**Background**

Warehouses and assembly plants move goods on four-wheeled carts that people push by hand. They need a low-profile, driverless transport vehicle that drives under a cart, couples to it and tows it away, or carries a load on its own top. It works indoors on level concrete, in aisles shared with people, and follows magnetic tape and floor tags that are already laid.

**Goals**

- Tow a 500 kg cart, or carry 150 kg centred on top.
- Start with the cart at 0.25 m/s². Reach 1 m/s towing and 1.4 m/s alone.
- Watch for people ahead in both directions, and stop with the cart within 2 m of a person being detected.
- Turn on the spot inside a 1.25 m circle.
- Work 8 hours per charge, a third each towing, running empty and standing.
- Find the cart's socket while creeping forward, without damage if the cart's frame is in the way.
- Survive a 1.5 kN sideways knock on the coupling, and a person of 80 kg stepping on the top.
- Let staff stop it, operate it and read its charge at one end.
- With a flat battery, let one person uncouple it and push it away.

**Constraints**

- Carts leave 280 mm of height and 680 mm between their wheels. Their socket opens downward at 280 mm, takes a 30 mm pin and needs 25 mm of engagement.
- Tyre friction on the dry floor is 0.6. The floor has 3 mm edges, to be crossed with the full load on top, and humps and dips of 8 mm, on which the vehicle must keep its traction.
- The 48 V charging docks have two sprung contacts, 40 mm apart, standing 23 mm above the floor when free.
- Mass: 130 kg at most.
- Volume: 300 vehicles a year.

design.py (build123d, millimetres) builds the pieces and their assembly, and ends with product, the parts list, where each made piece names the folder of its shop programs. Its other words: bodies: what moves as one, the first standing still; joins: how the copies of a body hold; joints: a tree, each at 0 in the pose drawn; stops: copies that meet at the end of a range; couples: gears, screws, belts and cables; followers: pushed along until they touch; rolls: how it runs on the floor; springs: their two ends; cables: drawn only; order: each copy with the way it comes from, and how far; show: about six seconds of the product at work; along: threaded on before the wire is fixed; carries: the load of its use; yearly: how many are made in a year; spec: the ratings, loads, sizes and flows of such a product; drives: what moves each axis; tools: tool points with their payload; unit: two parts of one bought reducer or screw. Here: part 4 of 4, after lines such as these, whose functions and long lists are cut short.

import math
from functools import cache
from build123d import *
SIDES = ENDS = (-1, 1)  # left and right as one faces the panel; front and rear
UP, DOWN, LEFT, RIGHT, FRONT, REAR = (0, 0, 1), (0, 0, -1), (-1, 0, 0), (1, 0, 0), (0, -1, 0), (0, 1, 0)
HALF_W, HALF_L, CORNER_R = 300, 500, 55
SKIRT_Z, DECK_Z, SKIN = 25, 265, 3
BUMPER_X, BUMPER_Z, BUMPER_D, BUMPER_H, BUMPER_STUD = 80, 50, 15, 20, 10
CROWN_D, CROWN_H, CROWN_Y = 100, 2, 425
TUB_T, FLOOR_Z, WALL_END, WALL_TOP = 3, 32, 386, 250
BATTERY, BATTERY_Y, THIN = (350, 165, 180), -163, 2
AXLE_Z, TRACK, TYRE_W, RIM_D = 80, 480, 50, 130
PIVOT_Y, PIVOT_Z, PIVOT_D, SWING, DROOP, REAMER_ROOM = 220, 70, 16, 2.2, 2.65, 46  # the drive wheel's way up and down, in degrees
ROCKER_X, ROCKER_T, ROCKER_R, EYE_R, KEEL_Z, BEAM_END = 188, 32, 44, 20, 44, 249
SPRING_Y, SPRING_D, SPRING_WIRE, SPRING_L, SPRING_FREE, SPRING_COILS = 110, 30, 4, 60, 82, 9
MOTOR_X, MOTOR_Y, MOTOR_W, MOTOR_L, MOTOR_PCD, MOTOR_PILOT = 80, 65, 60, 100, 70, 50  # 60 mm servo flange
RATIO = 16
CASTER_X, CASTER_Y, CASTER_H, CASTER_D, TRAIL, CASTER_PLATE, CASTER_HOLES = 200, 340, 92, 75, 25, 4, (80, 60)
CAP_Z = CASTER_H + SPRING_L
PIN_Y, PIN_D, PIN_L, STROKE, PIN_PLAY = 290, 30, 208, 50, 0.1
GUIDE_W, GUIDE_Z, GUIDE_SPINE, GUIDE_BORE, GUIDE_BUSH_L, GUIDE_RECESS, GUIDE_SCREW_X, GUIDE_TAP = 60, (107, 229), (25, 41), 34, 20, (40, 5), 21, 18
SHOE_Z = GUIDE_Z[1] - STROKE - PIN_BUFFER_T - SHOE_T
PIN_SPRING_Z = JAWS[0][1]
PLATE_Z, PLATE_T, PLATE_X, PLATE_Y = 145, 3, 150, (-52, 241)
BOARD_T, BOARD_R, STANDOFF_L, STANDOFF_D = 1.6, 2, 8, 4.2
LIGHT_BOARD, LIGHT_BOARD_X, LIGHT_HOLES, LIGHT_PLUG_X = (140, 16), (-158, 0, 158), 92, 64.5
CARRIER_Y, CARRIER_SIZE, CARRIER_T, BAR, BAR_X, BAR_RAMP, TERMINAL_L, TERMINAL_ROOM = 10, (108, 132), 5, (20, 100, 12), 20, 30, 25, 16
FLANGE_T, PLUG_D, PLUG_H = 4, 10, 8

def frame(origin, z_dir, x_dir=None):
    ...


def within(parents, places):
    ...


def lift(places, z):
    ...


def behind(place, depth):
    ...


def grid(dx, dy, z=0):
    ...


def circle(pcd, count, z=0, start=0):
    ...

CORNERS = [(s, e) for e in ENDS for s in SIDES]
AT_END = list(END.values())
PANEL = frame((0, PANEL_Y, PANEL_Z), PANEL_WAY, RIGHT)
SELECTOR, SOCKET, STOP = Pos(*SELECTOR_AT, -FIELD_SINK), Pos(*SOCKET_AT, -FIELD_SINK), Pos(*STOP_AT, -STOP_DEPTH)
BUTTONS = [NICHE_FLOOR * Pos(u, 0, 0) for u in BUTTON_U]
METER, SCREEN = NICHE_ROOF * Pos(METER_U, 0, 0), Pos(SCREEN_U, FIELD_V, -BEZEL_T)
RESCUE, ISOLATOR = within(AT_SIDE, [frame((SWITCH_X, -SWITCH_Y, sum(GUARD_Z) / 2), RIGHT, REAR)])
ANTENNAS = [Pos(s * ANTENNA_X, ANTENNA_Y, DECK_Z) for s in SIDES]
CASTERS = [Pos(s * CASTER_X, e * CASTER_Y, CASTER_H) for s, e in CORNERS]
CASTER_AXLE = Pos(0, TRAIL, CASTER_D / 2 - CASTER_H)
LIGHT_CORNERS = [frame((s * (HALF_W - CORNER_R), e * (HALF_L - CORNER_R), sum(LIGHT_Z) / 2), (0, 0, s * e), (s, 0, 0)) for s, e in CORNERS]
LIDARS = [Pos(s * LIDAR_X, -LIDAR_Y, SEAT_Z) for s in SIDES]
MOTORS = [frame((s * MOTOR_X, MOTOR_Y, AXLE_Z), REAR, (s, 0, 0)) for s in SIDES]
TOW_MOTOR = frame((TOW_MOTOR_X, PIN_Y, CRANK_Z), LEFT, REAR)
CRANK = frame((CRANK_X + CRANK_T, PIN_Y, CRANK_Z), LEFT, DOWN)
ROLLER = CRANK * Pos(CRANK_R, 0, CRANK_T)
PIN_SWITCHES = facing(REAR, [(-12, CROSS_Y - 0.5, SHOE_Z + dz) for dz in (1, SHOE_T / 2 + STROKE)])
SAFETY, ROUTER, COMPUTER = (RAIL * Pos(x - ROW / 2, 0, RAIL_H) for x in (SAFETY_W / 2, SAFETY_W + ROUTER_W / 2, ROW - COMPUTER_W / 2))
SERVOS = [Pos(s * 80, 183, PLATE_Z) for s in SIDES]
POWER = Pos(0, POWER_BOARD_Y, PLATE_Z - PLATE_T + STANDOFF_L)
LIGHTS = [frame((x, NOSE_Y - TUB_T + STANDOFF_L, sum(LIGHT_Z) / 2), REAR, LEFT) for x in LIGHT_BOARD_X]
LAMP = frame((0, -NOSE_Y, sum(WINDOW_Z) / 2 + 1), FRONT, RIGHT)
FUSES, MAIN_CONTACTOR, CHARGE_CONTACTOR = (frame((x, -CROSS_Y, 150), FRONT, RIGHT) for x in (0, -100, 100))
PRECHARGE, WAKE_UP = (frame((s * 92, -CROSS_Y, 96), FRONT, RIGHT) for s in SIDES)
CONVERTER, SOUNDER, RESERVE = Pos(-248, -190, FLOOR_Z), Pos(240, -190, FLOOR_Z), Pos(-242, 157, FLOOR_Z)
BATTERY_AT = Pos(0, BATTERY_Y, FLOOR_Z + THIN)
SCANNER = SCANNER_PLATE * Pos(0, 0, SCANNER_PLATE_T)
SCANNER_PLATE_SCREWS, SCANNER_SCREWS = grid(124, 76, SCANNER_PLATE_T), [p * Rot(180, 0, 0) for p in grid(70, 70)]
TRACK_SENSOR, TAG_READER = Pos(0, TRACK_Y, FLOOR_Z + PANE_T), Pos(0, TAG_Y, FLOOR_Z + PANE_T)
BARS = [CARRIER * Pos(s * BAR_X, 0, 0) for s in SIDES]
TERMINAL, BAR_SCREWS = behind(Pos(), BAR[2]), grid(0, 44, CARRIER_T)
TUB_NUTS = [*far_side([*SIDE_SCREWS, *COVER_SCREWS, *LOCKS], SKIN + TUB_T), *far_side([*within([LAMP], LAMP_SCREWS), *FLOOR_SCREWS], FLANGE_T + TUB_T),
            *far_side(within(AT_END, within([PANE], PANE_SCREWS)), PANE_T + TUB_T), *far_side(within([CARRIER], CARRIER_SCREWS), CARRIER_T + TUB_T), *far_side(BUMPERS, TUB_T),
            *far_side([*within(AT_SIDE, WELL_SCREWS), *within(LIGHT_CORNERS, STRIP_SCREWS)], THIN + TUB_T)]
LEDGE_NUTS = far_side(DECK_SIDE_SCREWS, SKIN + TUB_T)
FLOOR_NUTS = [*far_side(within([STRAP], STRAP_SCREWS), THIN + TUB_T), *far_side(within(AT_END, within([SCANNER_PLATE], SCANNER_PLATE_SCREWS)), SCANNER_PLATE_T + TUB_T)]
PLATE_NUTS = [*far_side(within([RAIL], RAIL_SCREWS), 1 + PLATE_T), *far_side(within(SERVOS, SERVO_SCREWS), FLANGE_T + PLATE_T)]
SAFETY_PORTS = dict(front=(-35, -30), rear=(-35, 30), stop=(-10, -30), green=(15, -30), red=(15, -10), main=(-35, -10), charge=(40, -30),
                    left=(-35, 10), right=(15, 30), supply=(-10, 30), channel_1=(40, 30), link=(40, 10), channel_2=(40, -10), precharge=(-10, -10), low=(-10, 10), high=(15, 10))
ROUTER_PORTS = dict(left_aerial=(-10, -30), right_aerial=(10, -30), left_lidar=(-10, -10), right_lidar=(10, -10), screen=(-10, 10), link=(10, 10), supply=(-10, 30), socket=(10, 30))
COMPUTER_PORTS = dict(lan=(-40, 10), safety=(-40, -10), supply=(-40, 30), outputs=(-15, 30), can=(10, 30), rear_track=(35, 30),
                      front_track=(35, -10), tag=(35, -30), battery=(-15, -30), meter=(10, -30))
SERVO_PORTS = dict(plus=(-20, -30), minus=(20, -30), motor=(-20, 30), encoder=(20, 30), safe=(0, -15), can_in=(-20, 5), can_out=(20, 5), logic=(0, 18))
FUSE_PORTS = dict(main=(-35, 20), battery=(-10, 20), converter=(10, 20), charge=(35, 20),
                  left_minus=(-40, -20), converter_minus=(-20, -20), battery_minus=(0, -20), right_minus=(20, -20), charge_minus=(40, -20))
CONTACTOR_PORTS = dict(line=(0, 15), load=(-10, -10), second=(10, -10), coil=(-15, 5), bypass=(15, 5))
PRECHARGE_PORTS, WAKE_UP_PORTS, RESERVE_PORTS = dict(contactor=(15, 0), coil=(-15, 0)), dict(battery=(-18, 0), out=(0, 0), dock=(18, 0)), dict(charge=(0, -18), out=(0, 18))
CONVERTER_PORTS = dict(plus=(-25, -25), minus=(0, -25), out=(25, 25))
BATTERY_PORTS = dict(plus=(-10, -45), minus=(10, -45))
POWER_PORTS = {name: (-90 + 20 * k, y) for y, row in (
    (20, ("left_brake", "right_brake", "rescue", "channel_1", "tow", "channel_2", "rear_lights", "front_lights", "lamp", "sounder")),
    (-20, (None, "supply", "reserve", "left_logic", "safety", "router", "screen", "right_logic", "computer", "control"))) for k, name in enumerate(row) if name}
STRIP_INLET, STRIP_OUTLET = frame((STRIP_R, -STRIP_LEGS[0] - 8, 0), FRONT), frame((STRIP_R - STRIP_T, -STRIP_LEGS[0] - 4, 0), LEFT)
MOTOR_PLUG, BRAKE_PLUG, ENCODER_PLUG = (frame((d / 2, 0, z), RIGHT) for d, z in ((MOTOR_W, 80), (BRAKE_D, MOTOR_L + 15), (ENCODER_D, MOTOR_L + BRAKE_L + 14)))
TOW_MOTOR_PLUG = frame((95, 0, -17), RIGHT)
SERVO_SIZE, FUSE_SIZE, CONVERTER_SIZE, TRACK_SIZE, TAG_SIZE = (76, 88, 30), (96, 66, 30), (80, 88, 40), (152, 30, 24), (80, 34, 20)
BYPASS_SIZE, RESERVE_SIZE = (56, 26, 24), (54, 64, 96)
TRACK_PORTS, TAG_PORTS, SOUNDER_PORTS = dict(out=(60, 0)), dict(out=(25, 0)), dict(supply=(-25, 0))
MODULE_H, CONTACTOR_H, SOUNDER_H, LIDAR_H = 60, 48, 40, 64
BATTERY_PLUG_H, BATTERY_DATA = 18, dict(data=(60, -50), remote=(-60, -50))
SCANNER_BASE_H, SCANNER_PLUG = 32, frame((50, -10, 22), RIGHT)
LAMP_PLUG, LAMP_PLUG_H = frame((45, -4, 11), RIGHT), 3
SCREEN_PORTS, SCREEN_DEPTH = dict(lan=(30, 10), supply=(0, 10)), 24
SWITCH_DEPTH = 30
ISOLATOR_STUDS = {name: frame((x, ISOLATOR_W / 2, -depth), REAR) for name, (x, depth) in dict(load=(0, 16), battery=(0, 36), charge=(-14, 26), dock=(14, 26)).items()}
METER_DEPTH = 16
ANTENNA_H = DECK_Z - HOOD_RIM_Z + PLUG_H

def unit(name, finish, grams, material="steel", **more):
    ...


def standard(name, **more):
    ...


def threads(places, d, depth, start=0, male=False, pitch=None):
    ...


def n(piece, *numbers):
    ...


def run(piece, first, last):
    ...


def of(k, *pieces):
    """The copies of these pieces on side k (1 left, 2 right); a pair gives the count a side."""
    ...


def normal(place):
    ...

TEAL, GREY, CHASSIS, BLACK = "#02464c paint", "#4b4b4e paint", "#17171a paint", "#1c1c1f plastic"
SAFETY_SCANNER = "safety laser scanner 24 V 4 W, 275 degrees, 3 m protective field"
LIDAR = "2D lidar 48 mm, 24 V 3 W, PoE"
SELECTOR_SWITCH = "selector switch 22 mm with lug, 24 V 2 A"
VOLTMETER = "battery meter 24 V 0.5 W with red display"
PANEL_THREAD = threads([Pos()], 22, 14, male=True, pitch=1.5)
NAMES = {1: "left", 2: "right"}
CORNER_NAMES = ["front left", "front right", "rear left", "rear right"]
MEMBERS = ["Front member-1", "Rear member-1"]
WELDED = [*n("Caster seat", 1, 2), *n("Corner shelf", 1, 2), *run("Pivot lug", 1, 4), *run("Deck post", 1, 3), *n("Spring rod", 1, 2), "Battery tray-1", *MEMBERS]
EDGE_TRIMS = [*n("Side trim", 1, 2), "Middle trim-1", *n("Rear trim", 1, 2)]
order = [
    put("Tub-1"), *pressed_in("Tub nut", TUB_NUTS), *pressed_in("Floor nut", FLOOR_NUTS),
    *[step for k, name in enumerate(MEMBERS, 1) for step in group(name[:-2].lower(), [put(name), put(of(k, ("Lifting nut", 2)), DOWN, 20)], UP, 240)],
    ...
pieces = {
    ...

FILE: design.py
    "Sounder": unit("warning sounder 24 V 3 W", BLACK, 150, "ABS"),
    "Rail": unit("mounting rail EN 60715, 35 x 7.5 x 290", "zinc steel", 100),
    "End clamp": unit("screw end clamp for 35 mm rail, 9.5 wide", "#8c8e90 plastic", 16, "PA6"),
    "Safety controller": unit("two-channel safety controller 24 V 6 W with speed monitor, with rail clip", "#e6c212 plastic", 450, "PC"),
    "Router": unit("radio router with PoE Ethernet switch 24 V 6 W, with rail clip", "#33507a paint", 350, "aluminium"),
    "Computer": unit("fanless vehicle computer 24 V 20 W with CAN, inertial sensor and digital inputs and outputs, with rail clip", "#35383d paint", 900, "aluminium"),
    "Servo drive": unit("servo drive 48 V, 15 A rated, 35 A peak, with 24 V logic input, CANopen and safe torque off", "#26282c paint", 380, "aluminium"),
    "Pillar": unit("hexagon pillar M5 x 110, tapped at both ends", "zinc steel", 70, threads=threads([Pos(0, 0, PLATE_Z - PLATE_T - FLOOR_Z), Rot(180, 0, 0)], 5, 12)),
    "Track sensor": unit("magnetic track sensor 24 V 1 W, CANopen", BLACK, 250, "ABS"),
    "Tag reader": unit("RFID tag reader 24 V 1 W", "#2d5fa0 plastic", 120, "ABS"),
    "Scanner base": unit(SAFETY_SCANNER, "#e0bd12 paint", 650, "aluminium", threads=threads(SCANNER_SCREWS, 5, 9)),
    "Scanner hood": unit(SAFETY_SCANNER, "#0e0e10 plastic", 250, "PC"),
    "Lidar base": unit(LIDAR, "aluminium", 80, "aluminium"),
    "Lidar window": unit(LIDAR, "#0e0e10 plastic", 20, "PC"),
    "Lidar head": unit(LIDAR, "aluminium", 130, "aluminium"),
    "Lamp": unit("LED floor spot lamp 24 V 3 W, six lenses", "#c4c4ca plastic", 90, "PC"),
    "Corner strip": unit("self-adhesive flexible LED strip 24 V 1.4 W, 12 x 3, 76 long, with two sockets wired through", "#f4f4f8 plastic", 5, "silicone"),
    "Screen": unit("colour touchscreen 5.8 inch, 24 V 4 W, Ethernet", "#9b99a4 plastic", 380, "ABS"),
    "Stop button": unit("emergency stop button 22 mm, three break contacts 24 V 4 A", "#d8261c plastic", 45, "PA6", threads=PANEL_THREAD),
    "Green button": unit("push button 22 mm, 24 V 2 A, green", "#159455 plastic", 25, "PA6", threads=PANEL_THREAD),
    "Red button": unit("push button 22 mm, 24 V 2 A, red", "#e22a22 plastic", 25, "PA6", threads=PANEL_THREAD),
    "Selector": unit(SELECTOR_SWITCH, BLACK, 28, "PA6", threads=PANEL_THREAD),
    "Selector handle": unit(SELECTOR_SWITCH, "#dcdee2 plastic", 2, "PA6"),
    "Service socket": unit("Ethernet service socket 22 mm with cap", "#34353a plastic", 25, "PA6", threads=PANEL_THREAD),
    "Ring nut": unit("ring nut M22 x 1.5", BLACK, 2, "PA6", threads=threads([Pos()], 22, 4, pitch=1.5)),
    "Meter": unit(VOLTMETER, "#0e0e10 plastic", 25, "ABS"),
    "Meter glass": unit(VOLTMETER, "#9c1f2d plastic", 2, "acrylic"),
    "Antenna": unit("self-adhesive dual-band puck antenna 36 mm", "#2e2e32 plastic", 25, "ABS"),
    "Bumper": unit("rubber buffer 15 x 20 with an M4 x 10 stud", "black rubber", 7, "rubber NR", threads=threads([Pos()], 4, BUMPER_STUD, male=True)),
    "Strap pad": unit("self-adhesive EPDM foam strip 40 x 3, 330 long", "black rubber", 5, "foam"),
    "Side trim": unit("clip-on rubber edge protector for 4 mm sheet, 445 long", "black rubber", 15, "rubber EPDM"),
    "Rear trim": unit("clip-on rubber edge protector for 4 mm sheet, 387 long", "black rubber", 13, "rubber EPDM"),
    "Middle trim": unit("clip-on rubber edge protector for 4 mm sheet, 500 long", "black rubber", 17, "rubber EPDM"),

    # Screws in metal are set with medium thread locker, but for terminals and the skin's; screws in plastics and their inserts have a nylon patch
    "Post screw": standard("ISO7380 M8x20"),
    "Bearer screw": standard("ISO10642 M6x20"),
    "Arm screw": standard("ISO4762 M8x25"),
    "Caster screw": standard("ISO7380 M8x12"),
    "Pivot clip": standard("DIN6799 12"),
    "Wheel screw": standard("ISO4762 M8x16"),
    "Gearbox screw": standard("ISO4762 M6x50"),
    "Motor screw": standard("ISO4762 M5x16"),
    "Brake screw": standard("ISO4762 M4x35"),
    "Encoder screw": standard("ISO4762 M3x8"),
    "Brake set screw": standard("ISO4026 M4x4"),
    "Encoder set screw": standard("ISO4026 M3x4"),
    "Guide screw": standard("ISO4762 M8x20"),
    "Spring nut": standard("ISO7040 M8"),
    "Bracket screw": standard("ISO7380 M6x12"),
    "Bracket nut": standard("CLINCH M6"),
    "Floor nut": standard("CLINCH M5"),
    "Roller nut": standard("ISO4032 M6"),
    "Crank screw": standard("ISO4026 M5x8"),
    "Switch nut": standard("ISO4035 M8x1"),
    "Strap screw": standard("ISO7380 M5x8"),
    "Tray screw": standard("ISO10642 M4x8"),
    "Bar fixing screw": standard("ISO7380 M5x16"),
    "Bar screw": standard(f"ISO10642 M6x{TERMINAL_L}", finish="brass"),
    "Bar nut": standard("ISO4032 M6", finish="brass"),
    "Lug nut": standard("ISO4035 M6", finish="brass"),
    "Pillar screw": standard("ISO7380 M5x10"),
    "Scanner plate screw": standard("ISO7380 M5x12"),
    "Scanner screw": standard("ISO10642 M5x12"),
    "Hood insert": standard("INSERT M4x6"),
    "Hood screw": standard("ISO10642 M4x10"),
    "Bezel insert": standard("INSERT M3x4"),
    "Meter screw": standard("TAPPING 2.2x6.5"),
    **{name: standard("ISO10642 M4x10", finish="blackened steel") for name in ("Deck screw", "Lock screw", "Switch bracket screw")},
    **{name: standard("ISO10642 M4x10", finish="zinc steel") for name in ("Cover screw", "Panel screw")},
    **{name: standard("CLINCH M4") for name in ("Tub nut", "Ledge nut", "Tray nut", "Plate nut", "Switch bracket nut")},
    **{name: standard("ISO7380 M4x8") for name in ("Tow motor screw", "Switchgear screw", "Rail screw", "Housing screw", "Strip screw")},
    **{name: standard("ISO7380 M4x10") for name in ("Floor screw", "Servo screw", "Lamp screw", "Carrier screw", "Isolator screw")},
    **{name: standard("ISO7380 M4x12") for name in ("Sensor screw", "Lidar screw")},
    "Pane screw": standard("ISO7380 M4x14"),
    **{name: standard("ISO7380 M3x6") for name in ("Board screw", "Light screw")},
    **{name: standard("ISO7380 M3x8") for name in ("Bezel screw", "Screen screw")},
    **{name: standard(f"STANDOFF M3x{STANDOFF_L}") for name in ("Board standoff", "Light standoff")}}

# The frame rests on the front casters and on both pivots, which lie far back, 535 behind them. Each rocker passes 40% of its pivot's load, payload too, to the drive wheel and the rest to
# a rear caster, and its spring (363 N) presses the drive wheel down besides. 162 Nm hold the nose down: it would lift at 670 N on the raised pin, where the tyres have long slipped
# (450 N at a friction of 0.75), with the payload's centre 30 from the deck's rear edge, or with 118 kg on that edge.
# From a level floor the drive wheels follow a hump of 10 or a dip of 12 before a buffer meets.
bodies, joints, stops, springs = {"frame": []}, [], [], []
for k, side in NAMES.items():
    x = SIDES[k - 1]
    bodies[f"{side} rocker"] = [*of(k, "Rocker", ("Pivot bush", 2), "Bearing housing", ("Outer ring", 2), "Outer spacer", "Circlip", "Gearbox", ("Gearbox screw", 4), "Motor", ("Motor screw", 4),
                                    "Brake", ("Brake screw", 3), "Encoder", ("Encoder screw", 2), "Caster arm", ("Arm screw", 2), "Droop buffer"), *of(k + 2, "Caster plate", ("Caster screw", 4))]
    bodies[f"{side} wheel"] = of(k, "Hub shaft", ("Inner ring", 2), "Inner spacer", "Locknut", "Wheel rim", "Tyre", ("Wheel screw", 5), "Gearbox output", "Output key")
    bodies[f"{side} rotor"] = of(k, "Motor shaft", "Motor key", "Gearbox input", "Brake key", "Brake disc", "Brake set screw", "Encoder disc", "Encoder set screw")
    joints += [{"name": f"{side} rocker", "type": "hinge", "on": "frame", "moves": f"{side} rocker", "at": (x * ROCKER_X, PIVOT_Y, PIVOT_Z), "axis": RIGHT, "range": (-SWING, DROOP)},
               {"name": f"{side} wheel", "type": "hinge", "on": f"{side} rocker", "moves": f"{side} wheel", "at": (x * TRACK / 2, 0, AXLE_Z), "axis": RIGHT},
               {"name": f"{side} rotor", "type": "hinge", "on": f"{side} rocker", "moves": f"{side} rotor", "at": (x * MOTOR_X, MOTOR_Y, AXLE_Z), "axis": (0, x, 0)}]
    stops += [{"joint": f"{side} rocker", "at": -SWING, "between": of(k, "Rocker", "Bump buffer")}, {"joint": f"{side} rocker", "at": DROOP, "between": of(k, "Droop buffer", "Corner shelf")}]
    springs += [{"copy": f"Rocker spring-{k}", "from": (f"{side} rocker", (x * ROCKER_X, SPRING_Y, CASTER_H)), "to": ("frame", (x * ROCKER_X, SPRING_Y, CAP_Z))}]
for k, (corner, place, carrier) in enumerate(zip(CORNER_NAMES, CASTERS, ("frame", "frame", "left rocker", "right rocker")), 1):
    bodies[f"{corner} fork"], bodies[f"{corner} caster"] = of(k, "Caster fork"), of(k, ("Caster wheel", 2))
    joints += [{"name": f"{corner} swivel", "type": "hinge", "on": carrier, "moves": f"{corner} fork", "at": tuple(place.position), "axis": UP},
               {"name": f"{corner} caster", "type": "hinge", "on": f"{corner} fork", "moves": f"{corner} caster", "at": tuple((place * CASTER_AXLE).position), "axis": RIGHT}]
bodies |= {"tow pin": ["Tow pin-1", "Pin shoe-1", "Shoe pin-1", "Pin buffer-1"], "crank": ["Tow motor shaft-1", "Crank-1", "Crank screw-1", "Roller stud-1", "Roller nut-1"], "roller": ["Roller-1"]}
joints += [{"name": "tow pin", "type": "slide", "on": "frame", "moves": "tow pin", "at": (0, PIN_Y, GUIDE_Z[1]), "axis": UP, "range": (0, STROKE)},
           {"name": "tow crank", "type": "hinge", "on": "frame", "moves": "crank", "at": tuple(CRANK.position), "axis": RIGHT},
           {"name": "crank roller", "type": "hinge", "on": "crank", "moves": "roller", "at": tuple(ROLLER.position), "axis": RIGHT}]
stops += [{"joint": "tow pin", "at": STROKE, "between": ["Pin buffer-1", "Guide block-1"]}]  # the crank's dead centre ends the way down
springs += [{"copy": "Pin spring-1", "from": ("frame", (0, PIN_Y, PIN_SPRING_Z)), "to": ("tow pin", (0, PIN_Y, SHOE_Z))}]

joins = [
    *[["Tub-1", name, "weld"] for name in WELDED],  # MAG fillet and stitch welds
    *[[name, "Front member-1", "weld"] for name in n("Caster seat", 1, 2)],
    *[[name, "Rear member-1", "weld"] for name in (*n("Corner shelf", 1, 2), *run("Pivot lug", 1, 4))],
    *[[name, member, "weld"] for k, member in enumerate(MEMBERS, 1) for name in of(k, ("Lifting nut", 2))],  # projection welds
    # Clinch nuts and standoffs are pressed in, and the sheet flows into a groove under their knurl
    *[[name, "Tub-1", "press"] for name in (*run("Tub nut", 1, len(TUB_NUTS)), *run("Ledge nut", 1, len(LEDGE_NUTS)), *run("Floor nut", 1, len(FLOOR_NUTS)), *run("Light standoff", 1, 12))],
    *[[name, "Electronics plate-1", "press"] for name in (*run("Plate nut", 1, len(PLATE_NUTS)), *run("Board standoff", 1, 6))],
    *[[name, f"Cable tray-{k}", "press"] for k in NAMES for name in of(k, ("Tray nut", 2))],
    *[[name, f"Switch bracket-{k}", "press"] for k in NAMES for name in of(k, ("Switch bracket nut", 2))],
    *[[name, "Motor bracket-1", "press"] for name in n("Bracket nut", 1, 2)],
    # The inserts are knurled, and melted in
    *[[f"Hood insert-{k}", "Front hood-1" if k < 4 else "Rear hood-1", "press"] for k in range(1, 7)],
    *[[name, "Bezel-1", "press"] for name in run("Bezel insert", 1, 8)],
    *[[name, "Front hood-1", "glue"] for name in ("Left shield-1", "Right shield-1", "Antenna-1", "Antenna-2")],
    *[[name, cover, "glue"] for k, cover in ((1, "Front cover-1"), (2, "Rear cover-1")) for name in of(k, ("Corner diffuser", 2), "Middle diffuser")],
    *[[*of(k, "Corner strip", "Strip carrier"), "glue"] for k in range(1, 5)],
    *[[name, "Deck-1", "press"] for name in run("Lifting plug", 1, 4)],
    ["Shoe pin-1", "Pin shoe-1", "press"], ["Shoe pin-1", "Tow pin-1", "press"], ["Pin buffer-1", "Pin shoe-1", "glue"],
    ["Wheel guard-1", "Left panel-1", "glue"], ["Wheel guard-2", "Right panel-1", "glue"], ["Strap pad-1", "Battery strap-1", "glue"], ["Meter glass-1", "Meter-1", "glue"],
    # Each foot has a sprung latch, and lifts off the rail without its neighbours; the end clamps have a screw
    *[[name, "Rail-1", "clamp"] for name in ("Safety controller-1", "Router-1", "Computer-1", *n("End clamp", 1, 2))],
    *[[name, "Rear member-1" if name in n("Rear trim", 1, 2) else "Front member-1", "clamp"] for name in EDGE_TRIMS],
    *[[name, "Guide block-1", "press"] for name in (*n("Guide bush", 1, 2), "Wiper-1")],
    *[join for k in NAMES for join in (
        *[[name, f"Rocker-{k}", "press"] for name in of(k, ("Pivot bush", 2))],
        *[[name, f"Hub shaft-{k}", "press"] for name in of(k, ("Inner ring", 2))],  # k6; shoulder, spacer and locknut hold them
        [*of(k, "Bump buffer", "Spring rod"), "press"],
        [*of(k, "Tyre", "Wheel rim"), "glue"],  # retaining compound
        # Transition fits, H7 on k6, that come apart again; the keys carry the torque
        [*of(k, "Gearbox output", "Hub shaft"), "press"], [*of(k, "Motor shaft", "Gearbox input"), "press"],
        [*of(k, "Circlip", "Bearing housing"), "snap"])]]


# ---------------------------------------------------------------- harness

BEND, PLUG_LEAD, HEADER_H, HANG_Z = 3.5, 14, 9, 120  # bend radius in diameters; run behind a leaning plug; height of a board's plug; of a rocker's first tie
RED_LEAD, BLACK_LEAD, GREY_LEAD, YELLOW_LEAD, GREEN_LEAD, ORANGE_LEAD = (f"{colour} rubber" for colour in ("#8a1c18", "black", "#3c3d40", "#8f7d1c", "#1f4a35", "#a8541a"))


def sockets(place, ports, z):
    return {name: place * Pos(x, y, z + PLUG_H) for name, (x, y) in ports.items()}


def cable(d, finish, start, moves, end, body="frame"):
    """Laid square from plug to plug. Each move gives the next corner's x, y or z; a bare letter takes the far plug's.
    A lead to a rocker hangs down 80 ahead of its pivot, where it moves by less than 4, and is tied to it from there on."""
    way = Vector(normal(end))
    goal = end.position + way * PLUG_LEAD * (max(map(abs, way)) < 0.999)
    corners = [start.position]
    for axis, value in (("xyz".index(move[0]), move[1:]) for move in moves.split()):
        corner = list(corners[-1])
        corner[axis] = float(value) if value else tuple(goal)[axis]
        corners.append(Vector(corner))
    corners += [end.position] * (goal != end.position)
    through = [(corners[0], Vector(normal(start)))]
    for before, corner, after in zip(corners, corners[1:], corners[2:]):
        a, b = (corner - before).normalized(), (after - corner).normalized()
        cut = min(BEND * d * math.tan(math.radians(a.get_angle(b) / 2)), (corner - before).length / (1 + (before != corners[0])), (after - corner).length / (1 + (after != corners[-1])))
        through += [(point, along) for point, along in ((corner - a * cut, a), (corner + b * cut, b)) if min((point - p).length for p in (through[-1][0], end.position)) > 1]
    through.append((end.position, -way))
    return {"d": d, "finish": finish, "through": [[body if point.Z < HANG_Z else "frame", tuple(point), tuple(along)] for point, along in through]}

safety, router, computer = sockets(SAFETY, SAFETY_PORTS, MODULE_H), sockets(ROUTER, ROUTER_PORTS, MODULE_H), sockets(COMPUTER, COMPUTER_PORTS, MODULE_H)
left_servo, right_servo = (sockets(place, SERVO_PORTS, SERVO_SIZE[2]) for place in SERVOS)
main, charge = (sockets(place, CONTACTOR_PORTS, CONTACTOR_H) for place in (MAIN_CONTACTOR, CHARGE_CONTACTOR))
fuses, converter = sockets(FUSES, FUSE_PORTS, FUSE_SIZE[2]), sockets(CONVERTER, CONVERTER_PORTS, CONVERTER_SIZE[2])
power, screen = sockets(POWER, POWER_PORTS, BOARD_T + HEADER_H - PLUG_H), {name: behind(PANEL * SCREEN * Pos(x, y, 0), SCREEN_DEPTH + PLUG_H) for name, (x, y) in SCREEN_PORTS.items()}
battery = {name: BATTERY_AT * frame((x, y, BATTERY[2] + BATTERY_PLUG_H / 2), FRONT) for name, (x, y) in BATTERY_PORTS.items()} | sockets(BATTERY_AT, BATTERY_DATA, BATTERY[2])
motors, brakes, encoders = (within(MOTORS, lift([plug], PLUG_H)) for plug in (MOTOR_PLUG, BRAKE_PLUG, ENCODER_PLUG))
scanners, lidars, antennas = within(AT_END, [SCANNER * SCANNER_PLUG * Pos(0, 0, PLUG_H)]), lift(LIDARS, LIDAR_H + PLUG_H), [behind(place, ANTENNA_H) for place in ANTENNAS]
tracks, tag = [sockets(place * TRACK_SENSOR, TRACK_PORTS, TRACK_SIZE[2])["out"] for place in AT_END], sockets(TAG_READER, TAG_PORTS, TAG_SIZE[2])["out"]
selector, socket, green, red = (behind(PANEL * place, SWITCH_DEPTH) for place in (SELECTOR, SOCKET, *BUTTONS))
stop, stop_in, stop_out = (behind(PANEL * STOP * place, SWITCH_DEPTH) for place in circle(12, 3, start=90))
meter, lamp, sounder = behind(PANEL * METER, METER_DEPTH), LAMP * LAMP_PLUG * Pos(0, 0, LAMP_PLUG_H), sockets(SOUNDER, SOUNDER_PORTS, SOUNDER_H)["supply"]
tow_motor, pin_switches = TOW_MOTOR * TOW_MOTOR_PLUG * Pos(0, 0, PLUG_H), [behind(place, 30 + PLUG_H) for place in PIN_SWITCHES]
bars = [behind(place * TERMINAL, TERMINAL_L) for place in BARS]
precharge, wake_up, reserve = sockets(PRECHARGE, PRECHARGE_PORTS, BYPASS_SIZE[2]), sockets(WAKE_UP, WAKE_UP_PORTS, BYPASS_SIZE[2]), sockets(RESERVE, RESERVE_PORTS, RESERVE_SIZE[2])
isolator = {name: ISOLATOR * stud * Pos(0, 0, PLUG_H) for name, stud in ISOLATOR_STUDS.items()}
rescue_in, rescue_out = (behind(RESCUE * place, SWITCH_DEPTH) for place in grid(10, 0))
strip_in, strip_out = (within(LIGHT_CORNERS, [place]) for place in (STRIP_INLET, STRIP_OUTLET))
light_in, light_out = (within(AT_END, within(LIGHTS, [frame((s * (LIGHT_PLUG_X + 4), 0, BOARD_T + 3), (s, 0, 0))])) for s in (1, -1))

# 48 V: battery, 35 Ah, 60 A peak, switched on by the selector at its remote input, on 6 mm2 through the isolator to the fuse block. From there: 35 A (slow) through the main
#   contactor and 4 mm2 to both servo drives (15 A rated, 35 A peak each), 35 A through the charge contactor and the isolator's second pole to the charging bars, and 10 A to the converter.
#   The precharge relay bridges the main contactor with 33 ohm (1.6 A) for a second before it closes.
#   The converter has two feeds, joined by the wake-up diode's two valves: the fuse block, and the charging bars ahead of the charge contactor. With a flat battery the dock alone runs
#   the controls (108 W, 1.9 A at 58 V), and the safety controller then closes the charge contactor. No current flows back into either feed, so the bars stay dead away from the dock. The isolator cuts both feeds.
# 24 V: converter, 10 A, on 1.5 mm2 to the power board, which has a resettable fuse for each of its outputs (5.3 A in all), and keeps the reserve battery charged.
# Drive motors (10 A rated, 30 A peak) and encoders: their servo drive, on shielded 4 x 1.5 mm2 and twisted pairs; the absolute encoder gives the rotor's angle. Both drives hang on
#   the computer's CAN bus, and pass their encoder on to the safety controller in the lead that brings their torque enable. Their logic has 24 V from the board, also in a stop.
# Brakes (0.33 A each) and tow motor (0.83 A): the power board, with the plus through channel 1 and the minus through channel 2 of the safety controller, whose contacts are monitored.
#   Tow motor, lights, lamp, sounder: the board's switches, set by the computer. The lights of each end run through a strip, three boards and a second strip.
# Rescue switch, in the left slot: opens the brakes or runs the pin down from the reserve battery (24 V, 1.2 Ah), with all else dead, and only while it is held. Its third pole holds the
#   safety controller in a stop. Its feed runs through the stop button's third contact, so that letting go or striking the button closes the brakes.
#   It reaches the tow motor through that motor's park contact, which opens with the crank down: the pin goes down once, and stays there.
# Safety controller: reads the stop button and both scanners on two channels, the green (reset) and red (halt) buttons, and both pin switches; it supplies scanners and switches.
#   On a stop it cuts the tow motor, and the drives brake into the battery; then it drops their torque enable, the brakes and the main contactor.
#   It holds the speed to 1.2 m/s unless the pin is down, and closes the charge contactor only in the dock.
#   No scanner sees the flanks: from both encoders it holds every turn to 30 degrees a second, 0.3 m/s at the corners, and sounder and lights warn of a turn on the spot.
# Computer: supplies and reads track sensors, tag reader and battery data, drives the meter, and shows the charge on the screen as well. Router: antennas, lidars (with their supply), screen, socket.
cables = [
    cable(5, RED_LEAD, battery["plus"], "y-290 z190 x y z", isolator["battery"]),
    cable(5, RED_LEAD, isolator["load"], "z180 y-330 z x y", fuses["battery"]),
    cable(5, BLACK_LEAD, battery["minus"], "y-310 x-30 z x y", fuses["battery_minus"]),
    cable(5, RED_LEAD, fuses["main"], "y-315 x z135 y-345 z y", main["line"]),
    cable(5, RED_LEAD, fuses["charge"], "y-330 z125 x z y", charge["line"]),
    cable(4, RED_LEAD, main["load"], "y-325 x-220 z200 y z230 x z", left_servo["plus"]),
    cable(4, RED_LEAD, main["second"], "y-330 x-230 z200 y150 z240 x-55 z200 y190 x y z", right_servo["plus"]),
    cable(4, BLACK_LEAD, fuses["left_minus"], "y-330 z160 x-225 z200 y z235 x z", left_servo["minus"]),
    cable(4, BLACK_LEAD, fuses["right_minus"], "y-315 x125 z210 x205 y x z", right_servo["minus"]),
    cable(5, RED_LEAD, charge["load"], "y-340 z190 x y z", isolator["charge"]),
    cable(5, RED_LEAD, isolator["dock"], "z175 x195 y z135 x z", bars[0]),
    cable(5, BLACK_LEAD, fuses["charge_minus"], "y-310 x185 z160 y-70 z125 x130 y x z", bars[1]),
    cable(4, RED_LEAD, precharge["contactor"], "y-325 x-110 z x y", main["bypass"]),
    cable(3, RED_LEAD, charge["second"], "y-325 z y", wake_up["dock"]),
    cable(3, RED_LEAD, fuses["converter"], "y-322 x z y", wake_up["battery"]),
    cable(3, RED_LEAD, wake_up["out"], "y-345 x-60 z150 x-255 y z100 x z", converter["plus"]),
    cable(3, BLACK_LEAD, fuses["converter_minus"], "y-305 z175 x y z", converter["minus"]),
    cable(6, GREY_LEAD, converter["out"], "z185 y x z", power["supply"]),
    cable(7, ORANGE_LEAD, left_servo["motor"], "z220 x-195 y145 x-143 z x", motors[0], "left rocker"),
    cable(7, ORANGE_LEAD, right_servo["motor"], "z215 y145 x143 z x", motors[1], "right rocker"),
    cable(5, GREEN_LEAD, left_servo["encoder"], "z200 y165 x-153 y135 z y x", encoders[0], "left rocker"),
    cable(5, GREEN_LEAD, right_servo["encoder"], "z200 x153 y135 z y x", encoders[1], "right rocker"),
    cable(4, GREY_LEAD, power["left_brake"], "z175 x-130 y152 z y x", brakes[0], "left rocker"),
    cable(4, GREY_LEAD, power["right_brake"], "z190 x130 y152 z y x", brakes[1], "right rocker"),
    cable(4, GREY_LEAD, power["safety"], "z240 x y z", safety["supply"]),
    cable(4, YELLOW_LEAD, power["channel_1"], "z175 y80 x-65 z235 x y z", safety["channel_1"]),
    cable(4, YELLOW_LEAD, power["channel_2"], "z180 y80 z245 x y z", safety["channel_2"]),
    cable(4, GREY_LEAD, power["left_logic"], "z195 x y z", left_servo["logic"]),
    cable(4, GREY_LEAD, power["right_logic"], "z195 y x z", right_servo["logic"]),
    cable(4, GREY_LEAD, power["reserve"], "z180 y85 x y z", reserve["charge"]),
    cable(4, YELLOW_LEAD, reserve["out"], "z160 y200 z205 y-330 x z y", stop_in),
    cable(4, YELLOW_LEAD, rescue_in, "x-224 z215 y195 x-255 y-320 x z y", stop_out),
    cable(4, YELLOW_LEAD, power["rescue"], "z180 y135 x-224 y z x", rescue_out),
    cable(4, GREY_LEAD, power["router"], "z245 y x z", router["supply"]),
    cable(4, GREY_LEAD, power["computer"], "z235 x y z", computer["supply"]),
    cable(4, GREY_LEAD, power["control"], "z240 x y z", computer["outputs"]),
    cable(4, BLACK_LEAD, power["screen"], "z225 y40 x-220 y-370 x z y", screen["supply"]),
    cable(4, GREY_LEAD, power["tow"], "z175 y80 x160 y265 x y405 z y", tow_motor),
    cable(3, BLACK_LEAD, power["front_lights"], "z180 y85 x210 y-340 x125 z y-412 x y", strip_in[1]),
    cable(3, BLACK_LEAD, power["rear_lights"], "z170 y125 x-160 y260 x-115 z y412 x y", strip_in[2]),
    cable(3, BLACK_LEAD, power["lamp"], "z170 y70 z220 x210 z200 y-320 x120 z105 y-465 z69 x240 y x60 z x", lamp),
    cable(3, BLACK_LEAD, power["sounder"], "z185 y75 x y z", sounder),
    cable(5, BLACK_LEAD, safety["front"], "z250 x-205 z210 y-355 x-75 z y x", scanners[0]),
    cable(5, BLACK_LEAD, safety["rear"], "z250 y135 z180 y230 x-165 y260 x-40 z x80 y x", scanners[1]),
    cable(4, YELLOW_LEAD, safety["stop"], "z255 x-210 z225 y-340 x z y", stop),
    cable(3, BLACK_LEAD, safety["green"], "z245 y-10 z225 x220 y-345 z x y", green),
    cable(3, BLACK_LEAD, safety["red"], "z230 x-45 y-45 x205 y-350 x z y", red),
    cable(3, BLACK_LEAD, battery["remote"], "z235 y-370 x z y", selector),
    cable(4, YELLOW_LEAD, safety["main"], "z235 x-210 z200 y-325 z x y", main["coil"]),
    cable(3, YELLOW_LEAD, safety["precharge"], "z230 x-110 y-45 x-205 y-335 x z y", precharge["coil"]),
    cable(4, YELLOW_LEAD, safety["charge"], "z245 x5 y20 x220 z200 y-325 x z y", charge["coil"]),
    cable(4, YELLOW_LEAD, safety["left"], "z255 y140 z195 y x z", left_servo["safe"]),
    cable(4, YELLOW_LEAD, safety["right"], "z255 y x z", right_servo["safe"]),
    cable(4, GREY_LEAD, safety["link"], "z240 y35 x-5 y x z", computer["safety"]),
    cable(3, BLACK_LEAD, router["left_aerial"], "z235 y-60 x-35 y-40 x y z", antennas[0]),
    cable(3, BLACK_LEAD, router["right_aerial"], "z255 y-15 x z210 y z", antennas[1]),
    cable(5, BLACK_LEAD, router["left_lidar"], "z240 y-45 x-60 y-15 x-215 z210 y x z", lidars[0]),
    cable(5, BLACK_LEAD, router["right_lidar"], "z240 y20 x215 z205 y x z", lidars[1]),
    cable(4, GREEN_LEAD, router["screen"], "z255 x-215 z y-365 x y", screen["lan"]),
    cable(4, GREEN_LEAD, router["socket"], "z240 y50 z215 x230 y-305 x z y", socket),
    cable(4, GREEN_LEAD, router["link"], "z235 x z", computer["lan"]),
    cable(4, GREY_LEAD, computer["can"], "z255 y160 z200 y x z", right_servo["can_in"]),
    cable(4, GREY_LEAD, right_servo["can_out"], "z205 x z", left_servo["can_in"]),
    cable(4, BLACK_LEAD, computer["front_track"], "z255 y-80 z220 x225 y-295 z105 x y z", tracks[0]),
    cable(4, BLACK_LEAD, computer["rear_track"], "z235 x160 z170 y x z", tracks[1]),
    cable(4, BLACK_LEAD, computer["tag"], "z250 y-75 z215 x225 y z105 x z", tag),
    cable(3, BLACK_LEAD, safety["low"], "z245 y150 x z y", pin_switches[0]),
    cable(3, BLACK_LEAD, safety["high"], "z250 x-45 y160 z x y", pin_switches[1]),
    cable(4, GREY_LEAD, computer["battery"], "z255 y z", battery["data"]),
    cable(3, BLACK_LEAD, computer["meter"], "z y-10 x205 y-260 x y", meter),
    *[cable(3, BLACK_LEAD, board, f"x{244 * s} z55 y z x", strip) for (s, _), board, strip in zip(CORNERS, (light_out[2], light_in[0], light_in[3], light_out[5]), strip_out)],
    *[cable(3, BLACK_LEAD, light_out[k], "x", light_in[k + 1]) for k in (0, 1, 3, 4)]]

product = {
    "name": "Low-profile underride transport vehicle with tow pin",
    "yearly": 300,
    "pieces": pieces,
    "bodies": bodies,
    "joins": joins,
    "joints": joints,
    "stops": stops,
    "springs": springs,
    "couples": [{"follows": f"{side} rotor", "drive": f"{side} wheel", "ratio": RATIO, "between": of(k, "Gearbox input", "Gearbox output"), "unit": True} for k, side in NAMES.items()],
    "followers": [{"joint": "tow pin", "between": ["Pin shoe-1", "Roller-1"], "toward": 1}],
    "rolls": {"along": FRONT, "wheels": [*[[f"{side} wheel", f"Tyre-{k}"] for k, side in NAMES.items()],
                                         *[[f"{corner} caster", *of(k, ("Caster wheel", 2))] for k, corner in enumerate(CORNER_NAMES, 1)]]},
    # 1.27 Nm and 3.8 Nm at 3000 rpm, through 16:1 at 91%: 1.57 m/s on the 160 mm wheels.
    # The drive wheels carry 605 N together, and 950 N with the payload. At a friction of 0.6 they pull a 500 kg cart with 355 N, where 0.3 m/s2 asks 305 N,
    # and stop it with 370 N: in 1.5 m from 1.2 m/s, 0.2 s of response included. The tyres slip before a caster lifts, forward and in reverse.
    "drives": [*[{"joint": f"{side} wheel", "by": of(k, "Motor", "Motor shaft"), "rated": 18.5, "peak": 55, "speed": 3000 * 6 / RATIO, "brake": True} for k, side in NAMES.items()],
               {"joint": "tow crank", "by": ["Tow motor-1", "Tow motor shaft-1"], "rated": 5, "peak": 8, "speed": 90}],
    "tools": [{"on": "Deck-1", "at": (0, 0, DECK_Z), "payload_kg": 150}],
    "carries": [{"on": ["Deck-1"], "newtons": 1500}],
    "cables": cables,
    "order": order,
    "show": [{"light": True, "seconds": 0.2}, {"move": {"roll": 450}, "seconds": 1}, {"move": {"tow crank": 180}, "seconds": 2}, {"move": {"roll": 1100}, "seconds": 1.3},
             {"move": {"tow crank": 360}, "seconds": 2}, {"move": {"roll": 1020, **{f"{corner} swivel": 180 for corner in CORNER_NAMES}}, "seconds": 0.6}, {"move": {"roll": 600}, "seconds": 1}],
    "spec": {"size": [2 * HALF_W, 2 * HALF_L, DECK_Z + CROWN_H], "grams": 105000,
             "volts": 48, "watts": 190, "run_hours": 8,  # controls 108 W; a third of the shift each towing (190 W more), running empty (46 W more) and standing; of 1680 Wh
             "loads": [{"on": "Tow pin-1", "newtons": 1500, "way": REAR, "at": (0, PIN_Y, DECK_Z - 5)}],
             "work": [{"drive": "tow crank", "by": "motor", "out": "tow pin", "travel": STROKE, "rated": 5000}]}}
